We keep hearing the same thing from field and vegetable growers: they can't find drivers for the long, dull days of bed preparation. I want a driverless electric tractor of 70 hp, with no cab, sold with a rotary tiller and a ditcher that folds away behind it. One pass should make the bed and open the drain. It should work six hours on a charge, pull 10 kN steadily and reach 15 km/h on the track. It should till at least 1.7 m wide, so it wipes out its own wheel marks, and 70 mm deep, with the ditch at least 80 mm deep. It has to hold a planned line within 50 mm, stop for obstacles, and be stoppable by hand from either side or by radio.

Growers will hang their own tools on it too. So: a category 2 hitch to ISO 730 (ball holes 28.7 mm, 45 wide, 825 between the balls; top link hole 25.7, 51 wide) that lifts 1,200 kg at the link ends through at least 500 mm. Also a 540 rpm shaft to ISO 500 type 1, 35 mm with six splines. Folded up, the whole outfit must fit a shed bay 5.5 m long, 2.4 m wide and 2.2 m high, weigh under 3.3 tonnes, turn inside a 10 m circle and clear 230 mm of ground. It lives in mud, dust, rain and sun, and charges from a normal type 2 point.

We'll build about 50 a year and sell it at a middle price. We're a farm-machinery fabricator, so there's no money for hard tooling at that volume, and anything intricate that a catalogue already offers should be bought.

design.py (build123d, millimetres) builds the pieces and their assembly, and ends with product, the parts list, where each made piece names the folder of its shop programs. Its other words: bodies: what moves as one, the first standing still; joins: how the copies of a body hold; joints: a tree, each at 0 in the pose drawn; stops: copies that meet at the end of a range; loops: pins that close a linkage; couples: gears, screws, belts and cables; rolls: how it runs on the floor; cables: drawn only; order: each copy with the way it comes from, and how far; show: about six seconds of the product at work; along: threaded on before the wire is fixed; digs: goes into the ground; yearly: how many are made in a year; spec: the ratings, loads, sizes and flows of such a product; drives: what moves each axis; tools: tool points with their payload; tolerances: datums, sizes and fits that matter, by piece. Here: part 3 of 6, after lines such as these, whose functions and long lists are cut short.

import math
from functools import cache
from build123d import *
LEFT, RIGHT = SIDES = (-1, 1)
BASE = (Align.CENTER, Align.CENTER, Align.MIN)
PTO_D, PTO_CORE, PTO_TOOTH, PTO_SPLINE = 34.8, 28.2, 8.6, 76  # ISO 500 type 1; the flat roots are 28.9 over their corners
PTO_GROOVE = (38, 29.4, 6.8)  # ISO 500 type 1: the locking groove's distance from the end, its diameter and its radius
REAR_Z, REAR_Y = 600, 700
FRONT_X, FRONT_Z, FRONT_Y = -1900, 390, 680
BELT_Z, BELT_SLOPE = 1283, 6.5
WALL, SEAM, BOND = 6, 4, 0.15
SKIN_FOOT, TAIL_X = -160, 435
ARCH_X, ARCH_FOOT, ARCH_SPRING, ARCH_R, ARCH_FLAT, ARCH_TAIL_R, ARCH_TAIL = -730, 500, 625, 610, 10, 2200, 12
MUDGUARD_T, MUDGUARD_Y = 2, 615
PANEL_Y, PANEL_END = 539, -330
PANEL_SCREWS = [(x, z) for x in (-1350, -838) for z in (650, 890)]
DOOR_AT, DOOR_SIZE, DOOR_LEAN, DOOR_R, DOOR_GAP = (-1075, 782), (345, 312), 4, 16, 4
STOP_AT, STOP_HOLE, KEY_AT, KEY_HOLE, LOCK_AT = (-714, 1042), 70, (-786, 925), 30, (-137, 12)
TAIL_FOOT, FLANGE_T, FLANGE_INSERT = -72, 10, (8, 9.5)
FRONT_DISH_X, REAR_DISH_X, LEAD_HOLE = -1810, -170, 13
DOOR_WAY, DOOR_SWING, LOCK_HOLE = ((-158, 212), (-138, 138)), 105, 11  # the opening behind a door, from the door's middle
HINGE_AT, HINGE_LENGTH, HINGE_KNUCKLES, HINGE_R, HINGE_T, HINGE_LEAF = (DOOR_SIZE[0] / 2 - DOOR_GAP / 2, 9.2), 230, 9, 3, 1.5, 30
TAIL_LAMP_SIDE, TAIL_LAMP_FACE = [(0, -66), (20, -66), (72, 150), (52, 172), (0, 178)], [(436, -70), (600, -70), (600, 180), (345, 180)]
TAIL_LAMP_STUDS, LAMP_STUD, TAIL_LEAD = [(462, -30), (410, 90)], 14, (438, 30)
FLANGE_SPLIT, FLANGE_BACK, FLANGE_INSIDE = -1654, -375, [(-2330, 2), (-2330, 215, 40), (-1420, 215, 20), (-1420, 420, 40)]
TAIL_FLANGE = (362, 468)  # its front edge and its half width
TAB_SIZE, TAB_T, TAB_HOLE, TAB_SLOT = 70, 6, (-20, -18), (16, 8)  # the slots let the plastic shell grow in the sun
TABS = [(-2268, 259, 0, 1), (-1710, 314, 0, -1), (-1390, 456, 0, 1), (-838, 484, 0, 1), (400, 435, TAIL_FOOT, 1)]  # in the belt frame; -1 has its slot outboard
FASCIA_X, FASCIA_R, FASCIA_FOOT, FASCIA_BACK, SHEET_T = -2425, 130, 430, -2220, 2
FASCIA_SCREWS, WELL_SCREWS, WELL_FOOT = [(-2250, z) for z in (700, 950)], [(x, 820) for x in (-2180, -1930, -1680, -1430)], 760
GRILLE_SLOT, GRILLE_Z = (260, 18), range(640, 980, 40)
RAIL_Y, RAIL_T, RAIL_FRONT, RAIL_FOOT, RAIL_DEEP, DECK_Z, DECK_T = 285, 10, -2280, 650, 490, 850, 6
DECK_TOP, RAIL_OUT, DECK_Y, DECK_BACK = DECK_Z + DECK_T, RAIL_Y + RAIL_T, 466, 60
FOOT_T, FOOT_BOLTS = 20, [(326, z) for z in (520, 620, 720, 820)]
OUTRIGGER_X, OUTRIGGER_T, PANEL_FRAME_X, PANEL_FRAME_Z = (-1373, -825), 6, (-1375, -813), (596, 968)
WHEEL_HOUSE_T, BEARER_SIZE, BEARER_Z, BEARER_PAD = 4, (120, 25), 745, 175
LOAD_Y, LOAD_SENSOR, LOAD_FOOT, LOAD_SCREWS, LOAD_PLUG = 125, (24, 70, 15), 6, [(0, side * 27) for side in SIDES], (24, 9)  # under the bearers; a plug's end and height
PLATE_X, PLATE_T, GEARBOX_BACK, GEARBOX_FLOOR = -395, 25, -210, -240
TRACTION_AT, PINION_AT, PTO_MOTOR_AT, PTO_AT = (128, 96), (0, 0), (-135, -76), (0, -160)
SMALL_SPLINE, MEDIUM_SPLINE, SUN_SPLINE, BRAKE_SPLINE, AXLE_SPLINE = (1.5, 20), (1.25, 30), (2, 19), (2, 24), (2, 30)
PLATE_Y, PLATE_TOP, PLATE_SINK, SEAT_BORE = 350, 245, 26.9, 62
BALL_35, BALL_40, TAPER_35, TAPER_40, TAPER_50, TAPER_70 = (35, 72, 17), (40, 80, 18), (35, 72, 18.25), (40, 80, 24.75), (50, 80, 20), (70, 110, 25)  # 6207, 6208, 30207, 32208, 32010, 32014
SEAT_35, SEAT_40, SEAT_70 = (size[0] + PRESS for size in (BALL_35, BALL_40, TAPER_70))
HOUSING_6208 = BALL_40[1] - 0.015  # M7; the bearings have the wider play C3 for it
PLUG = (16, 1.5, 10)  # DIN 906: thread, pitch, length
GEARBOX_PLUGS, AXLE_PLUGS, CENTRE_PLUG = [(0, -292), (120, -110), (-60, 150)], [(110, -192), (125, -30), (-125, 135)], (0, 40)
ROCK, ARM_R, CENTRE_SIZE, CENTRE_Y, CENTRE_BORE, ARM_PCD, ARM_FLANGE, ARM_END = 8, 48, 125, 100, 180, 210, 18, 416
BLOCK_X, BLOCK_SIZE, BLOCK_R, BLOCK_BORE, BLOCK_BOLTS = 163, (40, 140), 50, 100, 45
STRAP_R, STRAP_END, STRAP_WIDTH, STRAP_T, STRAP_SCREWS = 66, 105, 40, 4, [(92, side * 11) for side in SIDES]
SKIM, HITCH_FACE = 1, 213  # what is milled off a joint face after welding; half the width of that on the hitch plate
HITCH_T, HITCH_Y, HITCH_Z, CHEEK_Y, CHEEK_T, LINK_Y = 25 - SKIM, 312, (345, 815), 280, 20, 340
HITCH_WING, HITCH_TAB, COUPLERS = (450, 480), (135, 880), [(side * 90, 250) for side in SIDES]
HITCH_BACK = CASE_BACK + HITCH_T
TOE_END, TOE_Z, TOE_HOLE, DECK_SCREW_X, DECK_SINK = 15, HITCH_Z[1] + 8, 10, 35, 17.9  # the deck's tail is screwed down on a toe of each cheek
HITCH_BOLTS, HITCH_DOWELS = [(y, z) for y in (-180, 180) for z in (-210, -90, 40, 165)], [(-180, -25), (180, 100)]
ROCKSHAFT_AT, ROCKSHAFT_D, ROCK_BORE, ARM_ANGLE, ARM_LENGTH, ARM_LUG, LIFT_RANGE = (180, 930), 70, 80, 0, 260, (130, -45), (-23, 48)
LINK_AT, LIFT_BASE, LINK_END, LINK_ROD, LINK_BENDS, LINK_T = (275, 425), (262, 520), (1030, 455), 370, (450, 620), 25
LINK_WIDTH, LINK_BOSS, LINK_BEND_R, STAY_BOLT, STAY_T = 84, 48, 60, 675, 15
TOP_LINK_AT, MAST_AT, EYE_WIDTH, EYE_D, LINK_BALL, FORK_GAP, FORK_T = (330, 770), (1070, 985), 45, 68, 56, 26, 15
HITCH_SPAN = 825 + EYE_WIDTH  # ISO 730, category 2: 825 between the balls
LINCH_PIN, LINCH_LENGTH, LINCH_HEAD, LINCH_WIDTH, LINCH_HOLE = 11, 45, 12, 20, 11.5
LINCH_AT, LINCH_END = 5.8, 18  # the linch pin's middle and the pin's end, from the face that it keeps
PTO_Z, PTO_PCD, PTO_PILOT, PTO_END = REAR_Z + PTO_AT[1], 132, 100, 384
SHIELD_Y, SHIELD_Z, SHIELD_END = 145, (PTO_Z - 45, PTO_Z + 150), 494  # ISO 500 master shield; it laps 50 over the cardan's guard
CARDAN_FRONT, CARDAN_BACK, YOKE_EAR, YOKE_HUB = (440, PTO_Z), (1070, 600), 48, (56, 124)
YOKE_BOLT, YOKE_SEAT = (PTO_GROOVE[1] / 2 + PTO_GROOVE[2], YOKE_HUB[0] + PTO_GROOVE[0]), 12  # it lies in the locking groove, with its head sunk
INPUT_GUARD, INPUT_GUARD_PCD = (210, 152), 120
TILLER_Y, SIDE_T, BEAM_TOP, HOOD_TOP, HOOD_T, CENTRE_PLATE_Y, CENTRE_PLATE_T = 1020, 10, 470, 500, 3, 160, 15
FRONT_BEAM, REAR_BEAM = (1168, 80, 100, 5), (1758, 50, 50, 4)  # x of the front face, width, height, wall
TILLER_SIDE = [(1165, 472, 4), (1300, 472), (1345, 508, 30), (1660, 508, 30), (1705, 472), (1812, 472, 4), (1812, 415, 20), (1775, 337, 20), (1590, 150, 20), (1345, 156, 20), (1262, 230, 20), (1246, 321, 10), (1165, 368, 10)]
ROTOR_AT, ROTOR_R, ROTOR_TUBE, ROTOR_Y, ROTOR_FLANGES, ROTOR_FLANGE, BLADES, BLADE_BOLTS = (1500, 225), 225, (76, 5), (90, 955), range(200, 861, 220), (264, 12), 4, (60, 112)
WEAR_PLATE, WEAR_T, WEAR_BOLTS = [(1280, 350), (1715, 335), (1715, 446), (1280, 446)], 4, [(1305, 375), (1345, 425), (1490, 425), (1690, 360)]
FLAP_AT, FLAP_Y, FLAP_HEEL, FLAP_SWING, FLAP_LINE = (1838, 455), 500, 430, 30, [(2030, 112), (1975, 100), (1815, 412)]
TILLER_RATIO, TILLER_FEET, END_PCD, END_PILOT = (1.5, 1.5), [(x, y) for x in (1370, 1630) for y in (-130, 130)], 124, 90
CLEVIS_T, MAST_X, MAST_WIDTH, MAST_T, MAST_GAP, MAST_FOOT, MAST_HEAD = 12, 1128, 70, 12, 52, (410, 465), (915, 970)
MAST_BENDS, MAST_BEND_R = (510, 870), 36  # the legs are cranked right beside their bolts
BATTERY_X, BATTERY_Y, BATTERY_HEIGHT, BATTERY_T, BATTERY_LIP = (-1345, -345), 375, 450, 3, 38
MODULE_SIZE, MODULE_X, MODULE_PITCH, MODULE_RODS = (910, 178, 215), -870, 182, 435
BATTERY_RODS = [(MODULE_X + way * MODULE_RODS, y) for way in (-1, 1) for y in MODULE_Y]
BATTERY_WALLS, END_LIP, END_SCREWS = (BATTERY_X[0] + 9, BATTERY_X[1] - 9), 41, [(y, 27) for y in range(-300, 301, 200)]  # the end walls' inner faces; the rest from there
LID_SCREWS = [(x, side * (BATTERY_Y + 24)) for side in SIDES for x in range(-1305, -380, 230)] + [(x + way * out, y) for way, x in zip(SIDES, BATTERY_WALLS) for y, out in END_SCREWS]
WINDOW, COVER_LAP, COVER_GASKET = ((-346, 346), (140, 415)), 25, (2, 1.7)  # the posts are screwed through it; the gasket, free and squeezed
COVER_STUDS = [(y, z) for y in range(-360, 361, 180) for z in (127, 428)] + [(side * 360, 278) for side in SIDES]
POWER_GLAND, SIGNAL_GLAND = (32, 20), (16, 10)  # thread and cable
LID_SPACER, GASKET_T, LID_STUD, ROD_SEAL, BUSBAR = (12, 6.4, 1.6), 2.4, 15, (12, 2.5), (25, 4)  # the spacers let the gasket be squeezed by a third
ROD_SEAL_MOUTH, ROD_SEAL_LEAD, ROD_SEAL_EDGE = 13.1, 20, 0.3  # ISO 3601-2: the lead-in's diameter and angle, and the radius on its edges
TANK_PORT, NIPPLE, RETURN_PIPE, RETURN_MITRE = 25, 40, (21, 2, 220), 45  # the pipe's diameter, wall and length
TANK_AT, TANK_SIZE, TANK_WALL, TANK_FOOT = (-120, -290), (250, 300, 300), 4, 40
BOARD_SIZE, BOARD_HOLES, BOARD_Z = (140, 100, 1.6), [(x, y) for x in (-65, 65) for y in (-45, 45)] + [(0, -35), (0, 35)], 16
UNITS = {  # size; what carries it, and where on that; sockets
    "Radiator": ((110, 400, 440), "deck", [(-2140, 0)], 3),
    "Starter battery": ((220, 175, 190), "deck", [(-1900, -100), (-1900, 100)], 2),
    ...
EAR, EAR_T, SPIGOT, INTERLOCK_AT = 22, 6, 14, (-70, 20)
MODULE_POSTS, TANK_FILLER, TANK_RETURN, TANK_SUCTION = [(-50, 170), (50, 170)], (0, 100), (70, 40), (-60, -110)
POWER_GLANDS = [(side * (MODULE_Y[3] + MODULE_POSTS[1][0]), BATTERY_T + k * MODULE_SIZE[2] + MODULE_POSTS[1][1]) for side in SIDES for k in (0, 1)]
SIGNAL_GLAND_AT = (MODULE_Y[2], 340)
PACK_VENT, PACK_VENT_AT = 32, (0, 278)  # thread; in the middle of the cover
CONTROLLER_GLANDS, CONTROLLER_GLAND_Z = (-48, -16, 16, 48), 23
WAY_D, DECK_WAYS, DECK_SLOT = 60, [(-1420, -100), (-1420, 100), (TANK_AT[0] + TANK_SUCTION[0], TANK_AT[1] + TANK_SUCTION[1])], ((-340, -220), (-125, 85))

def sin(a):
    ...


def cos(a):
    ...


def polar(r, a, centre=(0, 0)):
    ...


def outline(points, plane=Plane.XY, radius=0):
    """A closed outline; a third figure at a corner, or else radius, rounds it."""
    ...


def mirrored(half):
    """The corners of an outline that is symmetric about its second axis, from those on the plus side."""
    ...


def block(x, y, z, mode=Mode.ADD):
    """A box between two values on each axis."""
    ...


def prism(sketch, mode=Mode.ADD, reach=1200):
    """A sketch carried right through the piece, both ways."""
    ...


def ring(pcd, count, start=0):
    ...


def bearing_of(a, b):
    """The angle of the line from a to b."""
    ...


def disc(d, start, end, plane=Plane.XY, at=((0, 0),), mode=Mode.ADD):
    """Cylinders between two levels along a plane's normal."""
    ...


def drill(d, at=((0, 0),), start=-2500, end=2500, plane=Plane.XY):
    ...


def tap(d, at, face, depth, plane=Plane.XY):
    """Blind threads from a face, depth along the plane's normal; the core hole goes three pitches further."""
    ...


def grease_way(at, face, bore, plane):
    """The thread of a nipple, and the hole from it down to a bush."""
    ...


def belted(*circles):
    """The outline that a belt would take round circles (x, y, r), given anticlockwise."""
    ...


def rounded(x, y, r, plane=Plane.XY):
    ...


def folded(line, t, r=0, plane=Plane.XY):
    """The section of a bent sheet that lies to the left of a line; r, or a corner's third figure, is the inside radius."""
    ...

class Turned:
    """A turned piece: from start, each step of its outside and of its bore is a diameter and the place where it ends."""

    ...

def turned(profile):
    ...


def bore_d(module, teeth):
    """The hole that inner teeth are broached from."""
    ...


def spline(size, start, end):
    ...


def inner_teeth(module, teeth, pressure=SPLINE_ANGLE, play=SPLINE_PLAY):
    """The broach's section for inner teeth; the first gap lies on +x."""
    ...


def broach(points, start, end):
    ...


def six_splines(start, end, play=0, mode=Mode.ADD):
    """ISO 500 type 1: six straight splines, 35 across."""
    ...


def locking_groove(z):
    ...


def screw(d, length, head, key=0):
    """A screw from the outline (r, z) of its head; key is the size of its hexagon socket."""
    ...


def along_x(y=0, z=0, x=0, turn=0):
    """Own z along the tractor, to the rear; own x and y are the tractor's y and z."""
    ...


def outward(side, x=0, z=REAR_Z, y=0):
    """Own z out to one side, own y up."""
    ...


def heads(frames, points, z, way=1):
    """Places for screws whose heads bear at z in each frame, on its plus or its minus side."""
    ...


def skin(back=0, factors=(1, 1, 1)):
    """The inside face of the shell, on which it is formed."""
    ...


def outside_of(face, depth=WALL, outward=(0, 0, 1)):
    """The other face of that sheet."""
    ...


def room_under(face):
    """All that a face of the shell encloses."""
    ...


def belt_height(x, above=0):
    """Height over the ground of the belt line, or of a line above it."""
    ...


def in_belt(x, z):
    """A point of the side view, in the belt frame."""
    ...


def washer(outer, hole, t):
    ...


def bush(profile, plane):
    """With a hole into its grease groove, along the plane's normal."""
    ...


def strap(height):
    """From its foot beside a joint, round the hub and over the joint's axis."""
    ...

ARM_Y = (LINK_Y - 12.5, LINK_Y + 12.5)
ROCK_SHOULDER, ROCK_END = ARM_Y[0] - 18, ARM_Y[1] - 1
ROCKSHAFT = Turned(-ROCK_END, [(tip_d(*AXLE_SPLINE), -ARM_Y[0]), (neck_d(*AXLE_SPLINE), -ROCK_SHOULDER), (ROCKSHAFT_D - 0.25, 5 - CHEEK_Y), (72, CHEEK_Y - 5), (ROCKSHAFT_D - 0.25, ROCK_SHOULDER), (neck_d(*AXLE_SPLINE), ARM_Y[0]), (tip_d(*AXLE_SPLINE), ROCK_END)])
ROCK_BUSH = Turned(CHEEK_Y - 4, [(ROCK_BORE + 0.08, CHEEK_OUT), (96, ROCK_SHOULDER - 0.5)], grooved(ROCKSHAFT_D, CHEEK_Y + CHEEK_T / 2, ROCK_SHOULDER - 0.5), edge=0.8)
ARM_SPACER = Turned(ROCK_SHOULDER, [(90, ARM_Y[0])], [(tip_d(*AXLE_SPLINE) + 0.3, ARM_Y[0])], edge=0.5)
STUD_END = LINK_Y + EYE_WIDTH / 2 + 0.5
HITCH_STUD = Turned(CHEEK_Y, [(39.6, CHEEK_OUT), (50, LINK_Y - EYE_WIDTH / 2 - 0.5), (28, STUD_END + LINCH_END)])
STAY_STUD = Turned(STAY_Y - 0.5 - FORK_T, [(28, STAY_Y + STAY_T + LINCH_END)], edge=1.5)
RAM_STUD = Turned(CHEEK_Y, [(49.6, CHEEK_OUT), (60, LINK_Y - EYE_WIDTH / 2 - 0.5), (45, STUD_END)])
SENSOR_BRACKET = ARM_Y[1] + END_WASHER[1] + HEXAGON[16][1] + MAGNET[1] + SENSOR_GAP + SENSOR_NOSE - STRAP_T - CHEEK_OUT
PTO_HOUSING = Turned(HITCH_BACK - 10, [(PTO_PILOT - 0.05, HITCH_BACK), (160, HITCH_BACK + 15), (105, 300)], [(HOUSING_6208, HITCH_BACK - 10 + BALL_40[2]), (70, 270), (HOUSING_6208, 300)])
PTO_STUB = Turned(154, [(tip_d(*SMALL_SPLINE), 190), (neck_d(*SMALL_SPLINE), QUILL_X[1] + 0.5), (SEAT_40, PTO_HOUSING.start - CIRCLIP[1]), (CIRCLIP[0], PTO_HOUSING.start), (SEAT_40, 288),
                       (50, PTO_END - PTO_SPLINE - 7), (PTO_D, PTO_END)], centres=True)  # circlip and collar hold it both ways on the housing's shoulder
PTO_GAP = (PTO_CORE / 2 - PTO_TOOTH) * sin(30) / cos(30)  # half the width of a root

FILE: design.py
FORK_WIDTH, TOP_FORK, LOWER_FORK = FORK_GAP + 2 * FORK_T, MAST_GAP + 2 * MAST_T, EYE_WIDTH + 1 + 2 * CLEVIS_T
PIN_WASHER = (38, 11, 4)
GUARD_LINE = [(-SHIELD_Y, SHIELD_Z[0]), (-SHIELD_Y, SHIELD_Z[1]), (SHIELD_Y, SHIELD_Z[1]), (SHIELD_Y, SHIELD_Z[0])]
LINK_LENGTH, LINK_ANGLE = math.dist(LINK_AT, LINK_END), bearing_of(LINK_AT, LINK_END)
LINK_LINE = [(-LINK_BOSS - 2, 0), (LINK_BENDS[0], 0), (LINK_BENDS[1], HITCH_SPAN / 2 - LINK_Y), (LINK_LENGTH + LINK_BOSS + 2, HITCH_SPAN / 2 - LINK_Y)]


def swung(point, about, angle):
    """A point of a piece that is turned about its origin and set down at about."""
    return polar(math.hypot(*point), angle + bearing_of((0, 0), point), about)


ARM_TIP, ARM_PIN, ROD_PIN = swung((ARM_LENGTH, 0), ROCKSHAFT_AT, ARM_ANGLE), swung(ARM_LUG, ROCKSHAFT_AT, ARM_ANGLE), swung((LINK_ROD, 0), LINK_AT, LINK_ANGLE)


def pto_bolts():
    return [polar(PTO_PCD / 2, a, PTO_AT) for a in range(45, 360, 90)]


def hitch_plate_outline():
    """With a wing for each stabiliser, and a tab for the hose couplers."""
    (wing_y, wing_z), (tab_y, tab_z) = HITCH_WING, HITCH_TAB
    half = [(wing_y, HITCH_Z[0]), (wing_y, wing_z), (HITCH_Y, wing_z + 25), (HITCH_Y, HITCH_Z[1]), (tab_y, HITCH_Z[1]), (tab_y, tab_z)]
    return outline(mirrored([(y, z - REAR_Z) for y, z in half]), Plane.XY.offset(-SKIM), 12)


def make_hitch_plate(faced=True):
    """Closes the axle case."""
    with BuildPart() as plate:
        extrude(hitch_plate_outline(), HITCH_T + SKIM)
        drill(PTO_PILOT, [PTO_AT])
        drill(17.5, HITCH_BOLTS)
        drill(12, pto_bolts() + HITCH_DOWELS)
        drill(PLUG[0], AXLE_PLUGS + COUPLERS)
        if faced:
            block((-HITCH_FACE, HITCH_FACE), (-400, 400), (-SKIM, 0), Mode.SUBTRACT)
    return plate.part


def make_coupler():
    """Both halves, coupled; the tractor's hose goes on its tail."""
    return turned(Turned(-HITCH_T - 20, [(13, -HITCH_T), (PLUG[0], 0), (26, 14), (32, 42), (18, 50), (24, 76)]))

CHEEK_TOP, TOOLING_HOLES = ROCKSHAFT_AT[1] + 75, [polar(62, 45, ROCKSHAFT_AT), polar(62, 225, ROCKSHAFT_AT), (275, 700)]


def make_hitch_cheek():
    x, z = ROCKSHAFT_AT
    front = x - STRAP_END - 3
    with BuildPart() as cheek:
        extrude(outline([(HITCH_BACK, 372), (328, 372, 50), (328, 580, 100), (292, 760, 100), (x + 75, CHEEK_TOP, 60), (front, CHEEK_TOP, 45), (front, DECK_Z, 8), (TOE_END, DECK_Z), (TOE_END, TOE_Z), (HITCH_BACK, TOE_Z)]), CHEEK_T)
        drill(TOE_HOLE, [(CHEEK_T / 2, DECK_SCREW_X)], TOE_Z, DECK_Z, Plane.ZX)
        drill(ROCK_BORE, [ROCKSHAFT_AT])
        drill(40, [LINK_AT])
        drill(50, [LIFT_BASE])
        drill(6, [(x - u, z + v) for u, v in STRAP_SCREWS])
        drill(6.5, TOOLING_HOLES)
        grease_way((CHEEK_T / 2, x), CHEEK_TOP, z + ROCK_BORE / 2, Plane.ZX)
    return cheek.part


def make_sensor_bracket():
    """Stands on the right cheek, and holds the sensor before the magnet on the rockshaft's end."""
    with BuildPart() as bracket:
        strap(SENSOR_BRACKET)
        drill(12.5)
    return bracket.part


def make_stay_lug():
    x, z = LINK_AT
    with BuildPart() as lug:
        extrude(outline([(HITCH_BACK, z - 65), (x + 34, z - 34, 28), (x + 34, z + 34, 28), (HITCH_BACK, z + 45)]), FORK_T)
        drill(28.4, [LINK_AT])
    return lug.part


def make_stabiliser():
    """Swings on the lower link's own axis, and makes a triangle with it that takes the side loads."""
    with BuildPart() as bar:
        extrude(belted((0, 0, 30), (STAY_BOLT, 0, 24)), STAY_T)
        drill(28.4)
        drill(16.5, [(STAY_BOLT, 0)])
    return bar.part


def make_top_lug():
    x, z = TOP_LINK_AT
    with BuildPart() as lug:
        extrude(outline([(HITCH_BACK, z - 90), (x + 36, z - 36, 30), (x + 36, z + 36, 34), (HITCH_BACK, z + 36)]), MAST_T)
        drill(25.8, [TOP_LINK_AT])
    return lug.part


def linch_at(profile):
    return profile.end - LINCH_END + LINCH_AT


def cross_drilled(profile):
    """A pin or stud with the hole for a linch pin."""
    with BuildPart() as piece:
        revolve(profile.section(), Axis.Z)
        drill(LINCH_HOLE, [(0, linch_at(profile))], plane=Plane.YZ)
    return piece.part


def make_hitch_stud():
    return cross_drilled(HITCH_STUD)


def make_stay_stud():
    return cross_drilled(STAY_STUD)


def make_ram_stud():
    with BuildPart() as piece:
        revolve(RAM_STUD.section(), Axis.Z)
        tap(12, [(0, 0)], STUD_END, -24)
    return piece.part


def make_stud_washer():
    return washer(56, 13.5, 6)


def make_rockshaft():
    with BuildPart() as shaft:
        revolve(ROCKSHAFT.section(), Axis.Z)
        for way in SIDES:
            spline(AXLE_SPLINE, *sorted((way * ARM_Y[0], way * ROCK_END)))
            tap(16, [(0, 0)], way * ROCK_END, -way * 32)
    return shaft.part


def make_rock_bush():
    return bush(ROCK_BUSH, Plane.ZX)


def make_arm_spacer():
    return turned(ARM_SPACER)


def lift_arm_outline():
    return belted((0, 0, 56), (*ARM_LUG, 30), (ARM_LENGTH, 0, 30))


def make_lift_arm():
    t = ARM_Y[1] - ARM_Y[0]
    with BuildPart() as arm:
        extrude(lift_arm_outline(), t)
        drill(bore_d(*AXLE_SPLINE))
        broach(inner_teeth(*AXLE_SPLINE), 0, t)
        drill(25, [ARM_LUG, (ARM_LENGTH, 0)])
    return arm.part


def make_lower_link():
    """Cranked outward; turned over, it serves the other side."""
    ends = [(0, 0), (LINK_LENGTH, 0)]
    with BuildSketch() as side:
        with Locations((LINK_LENGTH / 2, 0)):
            Rectangle(LINK_LENGTH, LINK_WIDTH)
        with Locations(ends):
            Circle(LINK_BOSS)
    with BuildPart() as link:
        extrude(folded(LINK_LINE, LINK_T, LINK_BEND_R, Plane.XZ.offset(-50)), 100, dir=(0, -1, 0))
        prism(side.sketch, Mode.INTERSECT)
        drill(EYE_D + 0.4, ends)
        drill(25, [(LINK_ROD, 0)])
        drill(16, [(STAY_BOLT, 0)])
    return link.part


def make_link_eye():
    with BuildPart() as socket:
        disc(EYE_D, -LINK_T / 2 - 2, LINK_T / 2 + 2)
        Sphere(LINK_BALL / 2 + 0.05, mode=Mode.SUBTRACT)
    return socket.part


def make_link_ball():
    with BuildPart() as ball:
        Sphere(LINK_BALL / 2)
        Box(LINK_BALL + 1, LINK_BALL + 1, EYE_WIDTH, mode=Mode.INTERSECT)
        drill(28.7)  # ISO 730, category 2: hole 28.7, 45 wide
    return ball.part


def pin_profile(d, grip):
    """It ends short of the fork's far face, so that its bolt and washer clamp it there."""
    return Turned(-grip / 2 - 8, [(d + 8, -grip / 2), (d, grip / 2 - 0.3)], edge=1.5)


def hitch_pin(d, grip):
    with BuildPart() as pin:
        revolve(pin_profile(d, grip).section(), Axis.Z)
        tap(10, [(0, 0)], pin_profile(d, grip).end, -20)
    return pin.part


def make_pin_washer():
    return washer(*PIN_WASHER)


FORK_PIN = (24.9, FORK_WIDTH)
TOP_PIN, LOWER_PIN = (Turned(-grip / 2 - 8, [(d + 8, -grip / 2), (d, grip / 2 + LINCH_END)], edge=1.5) for d, grip in ((25.4, TOP_FORK), (28, LOWER_FORK)))  # ISO 730, category 2


def make_fork_pin():
    return hitch_pin(*FORK_PIN)


def make_top_pin():
    return cross_drilled(TOP_PIN)


def make_lower_pin():
    return cross_drilled(LOWER_PIN)


def fork(x, way, throat=74):
    """A clevis round a pin at x on the own x axis; its shank lies that way."""
    ends = sorted((x - way * 24, x + way * (throat + 14)))
    extrude(rounded(ends, (-22, 22), 12), FORK_WIDTH / 2, both=True)
    block((x - way * 30, x + way * throat), (-30, 30), (-FORK_GAP / 2, FORK_GAP / 2), Mode.SUBTRACT)
    drill(25, [(x, 0)])


def eye(x, d, hole, width):
    disc(d, -width / 2, width / 2, at=[(x, 0)])
    drill(hole, [(x, 0)])


def make_lift_rod():
    length = math.dist(ARM_TIP, ROD_PIN)
    with BuildPart() as rod:
        disc(30, 78, length - 78, Plane.YZ)
        disc(42, 78, 300, Plane.YZ)
        fork(0, 1)
        fork(length, -1)
    return rod.part


def make_top_link():
    length = math.dist(TOP_LINK_AT, MAST_AT)
    with BuildPart() as link:
        disc(27, 20, length - 20, Plane.YZ)
        disc(42, 130, length - 130, Plane.YZ)
        for x in (0, length):
            eye(x, 62, 25.7, 51)  # category 2: hole 25.7, 51 wide
    return link.part


def ram_ports(start, stroke):
    """They open through the end walls, beyond the piston's travel."""
    return start - 1, start + stroke + PISTON + 2


def barrel(bore, rod, outer, start, stroke, base):
    """A cylinder's barrel along own x from the eye at its base, with two ports."""
    end = start + stroke + PISTON
    with BuildPart() as piece:
        revolve(Turned(start - 8, [(outer, end + 12)], [(0, start), (bore, end), (rod + 0.06, end + 12)], edge=0.5).section().rotate(Axis.Y, 90), Axis.X)
        block((0, start - 6), (-16, 16), (-base[2] / 2, base[2] / 2))
        eye(0, *base)
        ports = [(0, x) for x in ram_ports(start, stroke)]
        disc(13, outer / 2 - 3, outer / 2 + 16, Plane.ZX, ports)
        drill(6, ports, rod / 2 + 2, outer / 2 + 16, Plane.ZX)
    return piece.part


LIFT_RAM, DITCHER_RAM, PISTON = (63, 32, 75, 39, 162), (40, 28, 50, 172, 430), 25  # bore, rod, barrel, start of the bore, stroke
LIFT_SPANS = [math.dist(LIFT_BASE, swung(ARM_LUG, ROCKSHAFT_AT, ARM_ANGLE + a)) for a in LIFT_RANGE]


def make_lift_barrel():
    return barrel(*LIFT_RAM, (70, 45.2, EYE_WIDTH))


def make_lift_piston():
    """Its origin is the pin of its fork."""
    back = LIFT_RAM[3] + 1.2 - LIFT_SPANS[0]
    with BuildPart() as rod:
        disc(LIFT_RAM[0] - 0.06, back, back + PISTON, Plane.YZ)
        disc(LIFT_RAM[1], back, -70, Plane.YZ)
        fork(0, -1, 64)
    return rod.part


def make_pto_housing():
    with BuildPart() as housing:
        revolve(PTO_HOUSING.section(), Axis.Z)
        drill(13.5, ring(PTO_PCD, 4, 45))
    return housing.part


def make_pto_stub():
    with BuildPart() as stub:
        revolve(PTO_STUB.section(), Axis.Z)
        spline(SMALL_SPLINE, *PTO_STUB.span(0))
        for angle in range(30, 360, 60):  # each gap runs out with the cutter
            root = Plane((*polar(PTO_CORE / 2, angle), PTO_END), x_dir=(0, 0, 1), z_dir=(*polar(1, angle), 0))
            with BuildSketch(root):
                SlotCenterToCenter(2 * PTO_SPLINE, 2 * PTO_GAP)
            extrude(amount=4, taper=-30, mode=Mode.SUBTRACT)
        locking_groove(PTO_END - PTO_GROOVE[0])
    return stub.part


def make_pto_guard():
    with BuildPart() as guard:
        extrude(folded(GUARD_LINE, 3, 4, Plane.YZ.offset(HITCH_BACK)), SHIELD_END - HITCH_BACK, dir=(1, 0, 0))
    return guard.part


def yoke_ears(plane):
    """Two ears round the cross at the origin, with their pin along the plane's normal; they reach along own +z."""
    for way in SIDES:
        extrude(plane.offset(way * YOKE_EAR) * Rot(0, 0, 90 if plane == Plane.YZ else 0) * belted((0, 0, 16), (62, 0, 12)), 6, both=True)
    with Locations(plane.location * Rot(0, 0, 90 if plane == Plane.YZ else 0)):
        with Locations((65, 0, 0)):
            Box(18, 24, 108)
    drill(20.05, start=-60, end=60, plane=plane)


def yoke(drum=0):
    start, end = YOKE_HUB
    at = [YOKE_BOLT[::-1]]
    with BuildPart() as piece:
        yoke_ears(Plane.YZ)
        disc(78, start, end)
        if drum:
            revolve(Turned(start + 10, [(drum, start + 22), (drum - 24, end - 12), (drum, end)], edge=2).section(), Axis.Z)
        six_splines(start - 1, end + 1, 0.1, Mode.SUBTRACT)
        for d, low, high in ((12, -100, 0), (12.5, -8, 100), (19, YOKE_SEAT, 100)):
            drill(d, at, low, high, Plane.ZX)
    return piece.part


def make_cardan_yoke():
    return yoke()


def make_slip_clutch():
    """The yoke at the tiller's end, with its friction discs."""
    return yoke(160)


def guard_bell():
    """Reaches over a cross."""
    revolve(outline([(85, 2), (88, 2), (88, 20), (45, 120), (28, 120), (28, 117), (43, 117), (85, 19)], Plane.XZ), Axis.Z)


def make_input_guard():
    d, length = INPUT_GUARD
    with BuildPart() as guard:
        revolve(outline([(45, 0), (d / 2, 0, 10), (d / 2, -length), (d / 2 - 3, -length), (d / 2 - 3, -3, 7), (45, -3)], Plane.XZ), Axis.Z)
        drill(6.6, ring(INPUT_GUARD_PCD, 4, 45))
        drill(40, [(CARDAN_BACK[0] + YOKE_BOLT[1] - INPUT_NOSE, YOKE_BOLT[0])], 0, d, Plane.ZX)
    return guard.part


def make_cardan_cross():
    with BuildPart() as cross:
        for plane in (Plane.YZ, Plane.ZX):
            disc(20, -54, 54, plane)
            disc(24, -41.9, 41.9, plane)
    return cross.part


def make_cardan_tube():
    """With its guard, which rides on rings and is held still by a chain; they are drawn as one"""
    with BuildPart() as outer:
        yoke_ears(Plane.ZX)
        revolve(Turned(56, [(60, 110), (84, 480)], edge=4).section(), Axis.Z)
        guard_bell()
        block((-20.05, 20.05), (-20.05, 20.05), (130, 481), Mode.SUBTRACT)
    return outer.part


def make_cardan_bar():
    with BuildPart() as inner:
        yoke_ears(Plane.ZX)
        disc(60, 56, 120)
        guard_bell()
        block((-20, 20), (-20, 20), (100, 475))
    return inner.part


# ---------------------------------------------------------------- what carries the shell
@cache
def shell_room():
    return room_under(outside_of(skin()))


def flange(front, back):
    """Half of the floor that nose or hood is cemented to; turned over, it serves the other side."""
    rim = (shell_room() & Solid.make_box(back - front, 700, 20, Plane((front, 0, 0)))).faces().sort_by(Axis.Z)[0]
    with BuildPart() as piece:
        extrude(rim, FLANGE_T, dir=(0, 0, 1))
        prism(outline([(-2600, FLANGE_INSIDE[0][1]), *FLANGE_INSIDE, (0, FLANGE_INSIDE[-1][1]), (0, 700), (-2600, 700)]), Mode.INTERSECT)
        drill(FLANGE_INSERT[0], [p[:2] for p in tab_holes()])
    return piece.part


def make_nose_flange():
    return flange(-2600, FLANGE_SPLIT - SEAM / 2)


def make_hood_flange():
    return flange(FLANGE_SPLIT + SEAM / 2, FLANGE_BACK)


def make_tail_flange():
    (front, half), (x, y, _) = TAIL_FLANGE, tab_holes()[-1]
    with BuildPart() as piece:
        extrude(rounded((front, TAIL_X + BOND + WALL), (-half, half), 3), FLANGE_T)
        drill(FLANGE_INSERT[0], [(x, side * y) for side in SIDES])
    return piece.part


def tab_holes():
    """On the flanges' undersides."""
    return [(x + TAB_HOLE[0], y + way * TAB_HOLE[1], z - BOND - FLANGE_T) for x, y, z, way in TABS]


def tab_seat(k):
    """The front and the back of a tab's underside, in side view."""
    x, _, z, _ = TABS[k]
    return [swung((x + way * TAB_SIZE / 2, z - BOND - FLANGE_T - TAB_T), (0, BELT_Z), BELT_SLOPE) for way in SIDES]


def make_nose_post():
    front, back = tab_seat(1)
    with BuildPart() as post:
        extrude(outline([(front[0] - 25, DECK_TOP), (back[0] + 25, DECK_TOP), back, front]), OUTRIGGER_T)
    return post.part


def tail_face():
    """The hood's section at its tail, with y and z as own x and y."""
    face = (shell_room() & Solid.make_box(20, 1400, 600, Plane((TAIL_X - 20, -700, TAIL_FOOT)))).faces().sort_by(Axis.X)[-1]
    return along_x(x=TAIL_X).inverse() * face


def both_sides(points):
    return [(side * y, z) for side in SIDES for y, z in points]


def make_tail_panel():
    with BuildPart() as panel:
        extrude(tail_face(), WALL, dir=(0, 0, 1))
        drill(6.6, both_sides(TAIL_LAMP_STUDS))
        drill(LEAD_HOLE, both_sides([TAIL_LEAD]))
    return panel.part


def tail_lamp(side):
    with BuildPart() as lamp:
        extrude(tail_face(), 80, dir=(0, 0, 1))
        prism(outline([(side * y, z) for y, z in TAIL_LAMP_FACE]), Mode.INTERSECT)
        prism(outline(TAIL_LAMP_SIDE, Plane((0, 0, 0), x_dir=(0, 0, 1), z_dir=(-1, 0, 0))), Mode.INTERSECT)
        disc(6, -LAMP_STUD, 0, at=[(side * y, z) for y, z in TAIL_LAMP_STUDS])
    return lamp.part


def make_hood_tab():
    with BuildPart() as tab:
        extrude(rounded(*[(-TAB_SIZE / 2, TAB_SIZE / 2)] * 2, 6), TAB_T)
        with BuildSketch():
            with Locations(TAB_HOLE):
                SlotOverall(*TAB_SLOT)
        extrude(amount=TAB_T, mode=Mode.SUBTRACT)
    return tab.part


def make_door():
    with BuildPart() as door:
        with BuildSketch():
            RectangleRounded(*[size - 2 * DOOR_GAP for size in DOOR_SIZE], DOOR_R - DOOR_GAP)
        extrude(amount=WALL)
        drill(LOCK_HOLE, [LOCK_AT])
    return door.part


def hinge_leaf(way):
    """In the door's frame. It comes up through the door's gap; way is -1 under the door, and 1 under the panel, where it has the pin and two stops."""
    (u, w), pitch = HINGE_AT, HINGE_LENGTH / HINGE_KNUCKLES
    knuckles = [(k * pitch - HINGE_LENGTH / 2, (k + 1) * pitch - HINGE_LENGTH / 2) for k in range(HINGE_KNUCKLES)]
    own, other = (knuckles[::2], knuckles[1::2])[::way]
    along, span = (-HINGE_LENGTH / 2, HINGE_LENGTH / 2), DOOR_GAP / 2 - 0.1
    with BuildPart() as leaf:
        block((u + way * (span - HINGE_T), u + way * span), along, (-0.1 - HINGE_T, w))
        block((u + way * (span - HINGE_T), u + way * HINGE_LEAF), along, (-0.1 - HINGE_T, -0.1))
        for start, end in own:
            disc(2 * HINGE_R, start, end, Plane.XZ, [HINGE_AT])
        for start, end in other:
            drill(2 * HINGE_R + 0.3, [HINGE_AT], start - 0.1, end + 0.1, Plane.XZ)
        if way < 0:
            drill(3.1, [HINGE_AT], plane=Plane.XZ)
        else:
            disc(3, *along, Plane.XZ, [HINGE_AT])
            for start, end in own[::len(own) - 1]:
                stop = [swung(p, HINGE_AT, -DOOR_SWING) for p in ((0, 2.5), (-9, 0), (-9, WALL - w), (-4, WALL - w), (0, -2.5))]
                extrude(outline(stop, Plane.XZ.offset(start)), end - start, dir=(0, -1, 0))
    return leaf.part


def make_door_lock():
    """A slotted head, whose shank turns in the door and carries the cam."""
    with BuildPart() as lock:
        add(screw(10, 16, [(5, -WALL - 0.2), (LOCK_HOLE / 2 - 0.1, -WALL - 0.2), (LOCK_HOLE / 2 - 0.1, 0), (17, 0), (17, 4), (14, 8)]))
        block((-9, 9), (-1.5, 1.5), (5, 8), Mode.SUBTRACT)
    return lock.part


def make_lock_cam():
    """It catches behind the panel frame."""
    back = -WALL - OUTRIGGER_T
    with BuildPart() as cam:
        disc(20, back, -WALL - 0.2)
        extrude(Plane.XY.offset(back - 4) * belted((0, 0, 11), (-32, 0, 8)), 4)
        drill(10)
    return cam.part


def make_panel_frame():
    with BuildPart() as frame:
        extrude(rounded(PANEL_FRAME_X, PANEL_FRAME_Z, 8), OUTRIGGER_T)
        prism(Pos(*DOOR_AT) * rounded(*DOOR_WAY, 12), Mode.SUBTRACT)
        drill(6, PANEL_SCREWS)
    return frame.part


def make_stop_button():
    """The body with its shroud, in which the mushroom head is sunk."""
    with BuildPart() as button:
        revolve(outline([(0, -70), (22, -70), (22, -34), (STOP_HOLE / 2 - 0.3, -30), (STOP_HOLE / 2 - 0.3, 0), (41, 0), (41, 3), (38, 6), (32, 6), (30, -18), (0, -18)], Plane.XZ), Axis.Z)
    return button.part


def make_stop_knob():
    with BuildPart() as knob:
        revolve(outline([(0, -18), (9, -18), (9, -8), (20, -8), (20, 1, 6), (0, 4)], Plane.XZ), Axis.Z)
    return knob.part


def make_key_switch():
    with BuildPart() as switch:
        revolve(Turned(-48, [(KEY_HOLE - 0.6, 0), (38, 4), (24, 12)]).section(), Axis.Z)
        block((-1.2, 1.2), (-7, 7), (6, 12), Mode.SUBTRACT)
    return switch.part


def ring_nut(hole):
    return turned(Turned(0, [(hole + 13, 8)], [(hole - 0.6, 8)], edge=0.5))


def whip(height):
    with BuildPart() as antenna:
        revolve(Turned(-22, [(12, 0), (30, 14), (20, 60), (15, 150), (6 if height > 200 else 14, height)]).section(), Axis.Z)
    return antenna.part


def make_dish():
    with BuildPart() as dish:
        revolve(outline([(0, -22), (6, -22), (6, 0), (24, 0), (24, 6), (74, 10), (74, 18), (45, 34, 60), (0, 38)], Plane.XZ), Axis.Z)
    return dish.part


def under_flange(x, gap):
    return belt_height(x, -BOND - FLANGE_T - gap)


FASCIA_LINE = [(FASCIA_BACK, -RAIL_OUT), (FASCIA_X + SHEET_T, -RAIL_OUT), (FASCIA_X + SHEET_T, RAIL_OUT), (FASCIA_BACK, RAIL_OUT)]


def make_fascia():
    with BuildPart() as fascia:
        extrude(folded(FASCIA_LINE, SHEET_T, FASCIA_R), 1200, dir=(0, 0, 1))
        prism(outline([(FASCIA_X - 1, FASCIA_FOOT), (FASCIA_BACK - 50, FASCIA_FOOT), (FASCIA_BACK, FASCIA_FOOT + 200), *[(x, under_flange(x, 3)) for x in (FASCIA_BACK, FASCIA_X - 1)]], Plane.XZ), Mode.INTERSECT)
        drill(7, FASCIA_SCREWS, plane=Plane.XZ)
        with BuildSketch(Plane.YZ.offset(FASCIA_X)):
            with Locations([(0, z) for z in GRILLE_Z]):
                SlotOverall(*GRILLE_SLOT)
        extrude(amount=SHEET_T, mode=Mode.SUBTRACT)
    return fascia.part


def make_well_panel():
    front, back = FASCIA_BACK + 2, OUTRIGGER_X[0] - 2
    with BuildPart() as panel:
        extrude(outline([(front, WELL_FOOT), (back, WELL_FOOT), *[(x, under_flange(x, TAB_T + 1)) for x in (back, front)]], radius=4), SHEET_T)
        drill(7, WELL_SCREWS)
    return panel.part


def mudguard_line(gap=0):
    """The underside of a mudguard: up from its foot, over the wheel and down to the tail."""
    top, knee = ARCH_SPRING + ARCH_R, ARCH_TAIL_R * sin(ARCH_TAIL / 2) / cos(ARCH_TAIL / 2)
    corner = (ARCH_X + ARCH_R + ARCH_FLAT + knee, top)
    return [(ARCH_X, ARCH_FOOT), (ARCH_X, top, ARCH_R), (*corner, ARCH_TAIL_R), polar(knee + 12, -ARCH_TAIL, corner)]


def make_mudguard():
    with BuildPart() as guard:
        extrude(folded(mudguard_line(), MUDGUARD_T), MUDGUARD_Y - DECK_Y, dir=(0, 0, 1))
    return guard.part


def make_wheel_house():
    """Its ear carries the hood's tail."""
    line, ear = mudguard_line(), tab_seat(-1)
    with BuildPart() as wall:
        extrude(outline([*line, *ear, (ear[1][0], 1180, 20), (line[-1][0] - 20, 1080, 40), (DECK_BACK + 10, DECK_Z - 20, 30), (-520, DECK_Z - 20, 60), (ARCH_X + 70, ARCH_FOOT)]), WHEEL_HOUSE_T)
    return wall.part


# ---------------------------------------------------------------- frame
def unit_screws(name):
    """Where a unit's ears are screwed down, about its middle."""
    (length, width, _), _, _, _ = UNITS[name]
    return [(way * (length / 2 + EAR / 2), side * (width / 2 - 15)) for way in SIDES for side in SIDES]


def unit_holes(carrier):
    return [(x + dx, y + dy) for name, (_, on, places, _) in UNITS.items() if on == carrier for x, y in places for dx, dy in unit_screws(name)]


def rail(side):
    back, post, stop = PLATE_X - FOOT_T, FASCIA_BACK, round(REAR_Z + RAIL_OUT * sin(ROCK) / cos(ROCK) + ARM_R / cos(ROCK), 1)
    notch = [(FRONT_X + way * x, z, 20) for way, pairs in ((-1, ((140, RAIL_FOOT), (100, stop))), (1, ((100, stop), (140, RAIL_FOOT)))) for x, z in pairs]
    with BuildPart() as plate:
        extrude(outline([(RAIL_FRONT, RAIL_FOOT, 20), *notch, (-860, RAIL_FOOT, 200), (-560, RAIL_DEEP, 100), (back, RAIL_DEEP), (back, DECK_Z), (post, DECK_Z),
                         *[(x, under_flange(x, TAB_T)) for x in (post, RAIL_FRONT)]]), RAIL_T)
        drill(6, FASCIA_SCREWS + WELL_SCREWS)
        drill(6, unit_holes(side))
    return plate.part


def make_left_rail():
    return rail(LEFT)


def make_right_rail():
    return rail(RIGHT)


def make_rail_foot():
    with BuildPart() as foot:
        extrude(rounded((RAIL_Y - 2, PLATE_Y), (RAIL_DEEP - 6, DECK_Z - 2), 5), FOOT_T)
        drill(17.5, FOOT_BOLTS)
    return foot.part


def block_bolts():
    return [(FRONT_X + way * (BLOCK_X + BLOCK_SIZE[0] / 2), side * BLOCK_BOLTS) for way in SIDES for side in SIDES]


def make_pivot_bearer(faced=True):
    across = (-BEARER_SIZE[0] / 2, BEARER_SIZE[0] / 2)
    with BuildPart() as bearer:
        block(across, (-RAIL_Y, RAIL_Y), (-SKIM, BEARER_SIZE[1] - SKIM))
        if faced:
            block(across, (-BEARER_PAD, BEARER_PAD), (-SKIM, 0), Mode.SUBTRACT)
            drill(16.5, [(0, side * BLOCK_BOLTS) for side in SIDES])
            tap(6, [(x, side * LOAD_Y + y) for side in SIDES for x, y in LOAD_SCREWS], 0, 12)
    return bearer.part


def make_load_sensor():
    """A strain sensor, whose two feet follow the steel that they are screwed to. It has a plug ahead and one behind."""
    width, length, height = LOAD_SENSOR
    with BuildPart() as sensor:
        extrude(rounded((-width / 2, width / 2), (-length / 2, length / 2), 4), LOAD_FOOT)
        extrude(rounded((-width / 2, width / 2), (-18, 18), 4), height)
        disc(10, -LOAD_PLUG[0], LOAD_PLUG[0], Plane.YZ, [(0, LOAD_PLUG[1])])
        drill(6.6, LOAD_SCREWS)
    return sensor.part


def tank_screws():
    return [(TANK_AT[0] + way * (TANK_SIZE[0] / 2 + TANK_WALL + TANK_FOOT - 14), TANK_AT[1] + side * 110) for way in SIDES for side in SIDES]


def deck_screws():
    return [(DECK_SCREW_X, side * (CHEEK_Y + CHEEK_T / 2)) for side in SIDES]


def make_deck():
    wide = OUTRIGGER_X[0] + OUTRIGGER_T
    half = [(FASCIA_BACK, RAIL_OUT), (wide, RAIL_OUT), (wide, DECK_Y), (DECK_BACK, DECK_Y, 6)]
    with BuildPart() as deck:
        extrude(outline([*half, *[(p[0], -p[1], *p[2:]) for p in half[::-1]]]), DECK_T)
        for x in (-1250, -850):
            prism(rounded((x, x + 360), (-235, 235), 40), Mode.SUBTRACT)
        drill(6, unit_holes("deck") + tank_screws())
        drill(9, BATTERY_RODS)
        drill(40, block_bolts())
        drill(WAY_D, DECK_WAYS)
        prism(rounded(*DECK_SLOT, 30), Mode.SUBTRACT)
        with Locations(heads(Location(), deck_screws(), DECK_T)):
            CounterSinkHole(4.5, DECK_SINK / 2, counter_sink_angle=90)
    return deck.part


def outrigger(x, foot):
    """It stands on the rail, and reaches up to a tab under the hood."""
    y, top = PANEL_Y - OUTRIGGER_T, under_flange(x, TAB_T)
    tab = next(tab_y for tab_x, tab_y, *_ in TABS if abs(tab_x - in_belt(x, top)[0]) < TAB_SIZE)
    return [(RAIL_OUT, RAIL_FOOT), *foot, (y, PANEL_FRAME_Z[0]), (y, PANEL_FRAME_Z[1]), (tab + TAB_SIZE / 2, top)], top


def make_front_outrigger():
    edge, top = outrigger(OUTRIGGER_X[0], [(RAIL_OUT + 60, 560, 20), (PANEL_Y - 40, 560, 10)])
    with BuildPart() as plate:
        extrude(outline([*edge, (RAIL_OUT, top)]), OUTRIGGER_T)
    return plate.part


def make_rear_outrigger():
    edge, top = outrigger(OUTRIGGER_X[1], [(PANEL_Y - 60, PANEL_FRAME_Z[0], 20)])
    with BuildPart() as plate:
        extrude(outline([*edge, (440, top), (440, DECK_TOP + 0.4), (DECK_Y + 0.4, DECK_TOP + 0.4), (DECK_Y + 0.4, DECK_Z), (RAIL_OUT, DECK_Z)]), OUTRIGGER_T)
        prism(rounded((RAIL_OUT + 40, PANEL_Y - 50), (RAIL_FOOT + 20, DECK_Z - 35), 25), Mode.SUBTRACT)
    return plate.part


# ---------------------------------------------------------------- battery, tank and units
BATTERY_LINE = [(-BATTERY_Y - BATTERY_LIP, BATTERY_HEIGHT), (-BATTERY_Y, BATTERY_HEIGHT), (-BATTERY_Y, 0), (BATTERY_Y, 0), (BATTERY_Y, BATTERY_HEIGHT), (BATTERY_Y + BATTERY_LIP, BATTERY_HEIGHT)]
END_WALL_LINE = [(BATTERY_T, 0), (BATTERY_HEIGHT + BATTERY_T, 0), (BATTERY_HEIGHT + BATTERY_T, END_LIP)]
LID_X = (BATTERY_WALLS[0] - END_LIP, BATTERY_WALLS[1] + END_LIP)
LIP_Z = DECK_TOP + BATTERY_HEIGHT + BATTERY_T
LID_Z = LIP_Z + LID_SPACER[2]
TANK_LINE = [(0, TANK_SIZE[2] + 16), (0, 0), (TANK_FOOT + TANK_WALL, 0)]


def make_battery_tray():
    with BuildPart() as tray:
        extrude(folded(BATTERY_LINE, BATTERY_T, 3, Plane.YZ.offset(BATTERY_X[0])), BATTERY_X[1] - BATTERY_X[0], dir=(1, 0, 0))
        with Locations(heads(Location(), BATTERY_RODS, BATTERY_T)):
            CounterSinkHole(ROD_SEAL[0] / 2, ROD_SEAL_MOUTH / 2, counter_sink_angle=2 * ROD_SEAL_LEAD)
        fillet(tray.faces().filter_by(GeomType.CONE).edges().filter_by(GeomType.CIRCLE), ROD_SEAL_EDGE)
        drill(7, LID_SCREWS)
    return tray.part


def battery_wall():
    """An end wall, with a lip for the lid; own y is up, and own z points out of the case."""
    y = BATTERY_Y - BATTERY_T - 0.2
    extrude(folded(END_WALL_LINE, BATTERY_T, 3, Plane.YZ), y, both=True)
    prism(outline([(-y, BATTERY_T, 4), (y, BATTERY_T, 4), (y, 2 * BATTERY_HEIGHT), (-y, 2 * BATTERY_HEIGHT)]), Mode.INTERSECT)
    drill(7, [p[::-1] for p in END_SCREWS], plane=Plane.ZX)


def make_battery_front():
    with BuildPart() as wall:
        battery_wall()
    return wall.part


def make_battery_back():
    with BuildPart() as wall:
        battery_wall()
        prism(rounded(*WINDOW, 10), Mode.SUBTRACT)
        drill(6, COVER_STUDS)
    return wall.part

def cover_blank(t):
    extrude(rounded(*[(low - COVER_LAP, high + COVER_LAP) for low, high in WINDOW], 8), t)
    drill(7, COVER_STUDS)


def make_battery_cover():
    with BuildPart() as cover:
        cover_blank(BATTERY_T)
        drill(POWER_GLAND[0] + 0.3, POWER_GLANDS)
        drill(SIGNAL_GLAND[0] + 0.3, [SIGNAL_GLAND_AT])
        drill(PACK_VENT + 0.3, [PACK_VENT_AT])
    return cover.part


def make_cover_gasket():
    with BuildPart() as gasket:
        cover_blank(COVER_GASKET[0])
        prism(rounded(*WINDOW, 10), Mode.SUBTRACT)
    return gasket.part


def gland(thread, cable):
    """Drawn tight on its cable."""
    return turned(Turned(-11, [(thread, 0), (thread + 8, 5), (thread + 4, 22)], [(cable, 22)], edge=0.5))


def gland_nut(thread):
    return turned(Turned(0, [(thread + 8, 6)], [(thread, 6)], edge=0.5))


def make_pack_vent():
    """Lets the sealed case breathe, and lets out the gas of a failing cell. Its membrane and valve lie under the cap."""
    with BuildPart() as vent:
        revolve(Turned(-11, [(PACK_VENT, 0), (PACK_VENT + 8, 5), (PACK_VENT + 2, 11), (PACK_VENT + 12, 18)], [(25, 11), (0, 18)], edge=0.5).section(), Axis.Z)
        with Locations((0, 0, 8)), PolarLocations(PACK_VENT / 2, 4):
            Box(16, 14, 4, mode=Mode.SUBTRACT)
    return vent.part


def make_post_cap():
    return turned(Turned(0, [(24, 10)], [(14.6, 7), (0, 10)], edge=0.5))


def grommet(hole, sheet, bore):
    """A push-in grommet: a bead goes through the sheet, a wide lip stays outside."""
    return turned(Turned(-3, [(hole + 2, 0), (hole, sheet), (hole + 6, sheet + 3)], [(bore, sheet + 3)], edge=0.3))


def make_battery_lid():
    y = BATTERY_Y + BATTERY_LIP
    with BuildPart() as lid:
        extrude(rounded(LID_X, (-y, y), 8), BATTERY_T)
        drill(7, LID_SCREWS)
        drill(6, unit_holes("lid"))
    return lid.part


def make_lid_stud():
    return turned(Turned(0, [(6.1, BATTERY_T), (6, LID_STUD)], edge=0.3))


def make_lid_gasket():
    with BuildPart() as gasket:
        extrude(rounded((BATTERY_WALLS[0] - 18, BATTERY_WALLS[1] + 18), (-BATTERY_Y - 15, BATTERY_Y + 15), 4), GASKET_T)
        prism(rounded((BATTERY_WALLS[0] + 5, BATTERY_WALLS[1] - 5), (8 - BATTERY_Y, BATTERY_Y - 8), 4), Mode.SUBTRACT)
    return gasket.part


def link_bar(span):
    with BuildPart() as bar:
        extrude(belted(*[(way * span / 2, 0, BUSBAR[0] / 2) for way in SIDES]), BUSBAR[1])
        drill(9, [(way * span / 2, 0) for way in SIDES])
    return bar.part


def make_busbar():
    return link_bar(MODULE_PITCH - MODULE_POSTS[1][0] + MODULE_POSTS[0][0])


def make_pack_fuse():
    with BuildPart() as fuse:
        add(make_busbar())
        disc(38, -25, 25, Plane.YZ, [(0, 10)])
    return fuse.part


def make_battery_module():
    length, width, height = MODULE_SIZE
    with BuildPart() as module:
        extrude(rounded((-length / 2, length / 2), (-width / 2, width / 2), 8), height)
        drill(9, [(way * MODULE_RODS, 0) for way in SIDES])
        disc(22, length / 2, length / 2 + 12, Plane.YZ, MODULE_POSTS)
        drill(8, MODULE_POSTS, length / 2, length / 2 + 12, Plane.YZ)
    return module.part


def make_tank_shell():
    length, width, height = TANK_SIZE
    with BuildPart() as shell:
        extrude(rounded((-width / 2, width / 2), (-height / 2, height / 2), 2 * TANK_WALL, Plane.YZ), length / 2, both=True)
        prism(rounded((TANK_WALL - width / 2, width / 2 - TANK_WALL), (TANK_WALL - height / 2, height / 2 - TANK_WALL), TANK_WALL, Plane.YZ), Mode.SUBTRACT)
        drill(TANK_PORT, [TANK_FILLER, TANK_RETURN], 0, height)
        drill(TANK_PORT, [TANK_SUCTION], -height, 0)
    return shell.part


def make_tank_end():
    with BuildPart() as end:
        extrude(folded(TANK_LINE, TANK_WALL, TANK_WALL + 1, Plane.XZ), TANK_SIZE[1] / 2 + 6, both=True)
        drill(7, [(TANK_WALL + TANK_FOOT - 14, side * 110) for side in SIDES])
    return end.part


def make_filler():
    return turned(Turned(-40, [(TANK_PORT - 0.2, 0), (44, 14), (62, 40)], edge=2))


def make_tank_nipple():
    return turned(Turned(-TANK_WALL, [(TANK_PORT - 0.2, 0), (32, 6), (21, NIPPLE)], [(17, NIPPLE)], edge=0.5))


def make_return_pipe():
    """It ends under the lowest oil level, so that the oil takes no air down, and opens away from the pump's suction."""
    d, wall, length = RETURN_PIPE
    with BuildPart() as pipe:
        disc(d, -length - d, 0)
        drill(d - 2 * wall)
        split(bisect_by=Plane(Pos(0, 0, -length) * Rot(0, -RETURN_MITRE, 0)), keep=Keep.TOP)
    return pipe.part


def unit_sockets(name):
    """The face that the sockets stand on, their places in one or two rows, and their diameter."""
    (length, width, height), _, _, count = UNITS[name]
    rows = (-30, 30) if count > 8 or name == "Inverter" else (0,)
    count //= len(rows)
    pitch = min((width - 30) / count, 110)
    face = Plane(Pos(length / 2, 0, 105) * Rot(0, 90, 0)) if name == "Pump unit" else Plane.XY.offset(height)
    return face, [(x, pitch * (k - (count - 1) / 2)) for x in rows for k in range(count)], min(pitch - 5, 30)


def housing(name):
    """The outside of a unit, on a foot with four holes."""
    (length, width, height), _, _, _ = UNITS[name]
    extrude(rounded((-length / 2 - EAR, length / 2 + EAR), (-width / 2, width / 2), 6), EAR_T)
    extrude(rounded((-length / 2, length / 2), (-width / 2, width / 2), 10), height)
    drill(6.6, unit_screws(name))


def unit(name):
    (length, width, height), _, _, _ = UNITS[name]
    face, sockets, d = unit_sockets(name)
    with BuildPart() as piece:
        housing(name)
        disc(d, 0, SPIGOT, face, sockets)
        if name in ("Converter", "Computer", "Charger"):
            with Locations([(way * x, 0, height) for way in SIDES for x in range(30, int(length / 2) - 10, 14)]):
                Box(7, width, 24, mode=Mode.SUBTRACT)
        if name == "Radiator":
            drill(380, [(0, height / 2)], length / 2 - 45, length / 2, Plane.YZ)
            disc(120, length / 2 - 45, length / 2 - 5, Plane.YZ, [(0, height / 2)])
        if name == "Service disconnect":  # the socket of its interlock; its plug, with a handle
            disc(16, 0, SPIGOT, face, [INTERLOCK_AT])
            block((-40, 40), (-width / 2 - 45, -width / 2), (10, 52))
            block((-30, 30), (-width / 2 - 37, -width / 2 - 15), (10, 52), Mode.SUBTRACT)
        if name == "Charger":  # the inlet, IEC 62196 type 2, under its cap
            disc(76, height - 12, height + 40, at=[(-80, 0)])
            disc(66, height + 40, height + 52, at=[(-80, 0)])
    return piece.part


def make_controller_case():
    (length, width, height), _, _, _ = UNITS["Controller case"]
    glands = [(CONTROLLER_GLAND_Z, x) for x in CONTROLLER_GLANDS]
    with BuildPart() as case:
        housing("Controller case")
        extrude(rounded((3 - length / 2, length / 2 - 3), (3 - width / 2, width / 2 - 3), 7, Plane.XY.offset(EAR_T)), height, mode=Mode.SUBTRACT)
        disc(7, EAR_T, BOARD_Z, at=BOARD_HOLES)
        drill(3, BOARD_HOLES, EAR_T + 2, BOARD_Z)
        disc(12, EAR_T, height, at=controller_screws())
        drill(5, controller_screws(), height - 14, height)
        for way in SIDES:
            disc(19, way * width / 2, way * (width / 2 + SPIGOT), Plane.ZX, glands)
            drill(7, glands, way * (width / 2 - 4), way * width, Plane.ZX)
    return case.part


def controller_screws():
    (length, width, _), _, _, _ = UNITS["Controller case"]
    return [(way * (length / 2 - 7.5), side * (width / 2 - 7.5)) for way in SIDES for side in SIDES]


def make_controller_lid():
    (length, width, _), _, _, _ = UNITS["Controller case"]
    with BuildPart() as lid:
        extrude(rounded((-length / 2, length / 2), (-width / 2, width / 2), 10), 3)
        drill(5.5, controller_screws())
    return lid.part


def make_controller_board():
    with BuildPart() as board:
        Box(*BOARD_SIZE, align=BASE)
        drill(3.2, BOARD_HOLES)
    return board.part


def unit_places(name):
    _, on, places, _ = UNITS[name]
    if on in SIDES:
        return [outward(on, x, z, RAIL_OUT) for x, z in places]
    return [Pos(x, y, DECK_TOP if on == "deck" else LID_Z + BATTERY_T) for x, y in places]


# ---------------------------------------------------------------- rotary tiller
BEAM_BACK = FRONT_BEAM[0] + FRONT_BEAM[1]
CENTRE_TOP = BEAM_TOP + CENTRE_PLATE_T
TILLER_HOOD_LINE = [(BEAM_BACK - 25, BEAM_TOP), (1305, BEAM_TOP), (1360, HOOD_TOP - HOOD_T), (1645, HOOD_TOP - HOOD_T), (1700, BEAM_TOP), (REAR_BEAM[0] + 25, BEAM_TOP)]
TUBE_BORE = ROTOR_TUBE[0] - 2 * ROTOR_TUBE[1]
ROTOR_SOCKET = Turned(73, [(ROTOR_TUBE[0], ROTOR_Y[0]), (TUBE_BORE - 0.6, 130)], [(bore_d(*SUN_SPLINE), 130)])
ROTOR_BEARING_Y = TILLER_Y + 12
ROTOR_STUB = Turned(ROTOR_Y[1] - 30, [(TUBE_BORE - 0.6, ROTOR_Y[1]), (ROTOR_TUBE[0], ROTOR_Y[1] + 14), (50, ROTOR_BEARING_Y), (SEAT_40, ROTOR_BEARING_Y + BALL_40[2])])
END_HOUSING = Turned(TILLER_Y + 1, [(END_PILOT - 0.4, TILLER_Y + SIDE_T), (150, TILLER_Y + SIDE_T + 14), (102, 1072), (70, 1082)], [(HOUSING_6208, ROTOR_BEARING_Y + BALL_40[2]), (68, 1058), (0, 1082)], edge=1.2)
CLEVIS_Y = [HITCH_SPAN / 2 + way * (LOWER_FORK - CLEVIS_T) / 2 for way in (-1, 1)]
MAST_OUT = MAST_GAP / 2 + MAST_T
MAST_LINE = [(CLEVIS_Y[0] - CLEVIS_T / 2, MAST_FOOT[0] - 25), (CLEVIS_Y[0] - CLEVIS_T / 2, MAST_BENDS[0]), (MAST_OUT + MAST_T, MAST_BENDS[1]), (MAST_OUT + MAST_T, MAST_HEAD[1] + 35)]


def beam(x, width, height, wall):
    with BuildPart() as piece:
        extrude(rounded((0, width), (-height, 0), 2 * wall), TILLER_Y, both=True)
        prism(rounded((wall, width - wall), (wall - height, -wall), wall), Mode.SUBTRACT)
    return piece.part


def make_front_beam():
    return beam(*FRONT_BEAM)


def make_rear_beam():
    return beam(*REAR_BEAM)


def end_bolts():
    return ring(END_PCD, 4, 45)


def make_tiller_side():
    x, z = ROTOR_AT
    with BuildPart() as plate:
        extrude(outline(TILLER_SIDE), SIDE_T)
        drill(END_PILOT, [ROTOR_AT])
        block((x - 27, x + 27), (0, z), (0, SIDE_T), Mode.SUBTRACT)  # the rotor's stub goes in here
        drill(10, [(x + dx, z + dz) for dx, dz in end_bolts()])
        drill(11, WEAR_BOLTS)
        drill(12, [(FRONT_BEAM[0] + FRONT_BEAM[1] / 2, BEAM_TOP - 70), (REAR_BEAM[0] + 22, BEAM_TOP - 33)])  # the beams' vents
    return plate.part


def make_wear_plate():
    """Takes the soil that the outer blades throw at a side plate."""
    with BuildPart() as plate:
        extrude(outline(WEAR_PLATE, radius=8), WEAR_T)
        drill(11, WEAR_BOLTS)
    return plate.part


def make_flap():
    """The trailing board: it shuts the rotor in behind, and levels the bed."""
    with BuildPart() as flap:
        extrude(folded(FLAP_LINE, HOOD_T, 6), 2 * TILLER_Y - 10, dir=(0, 0, 1))
    return flap.part
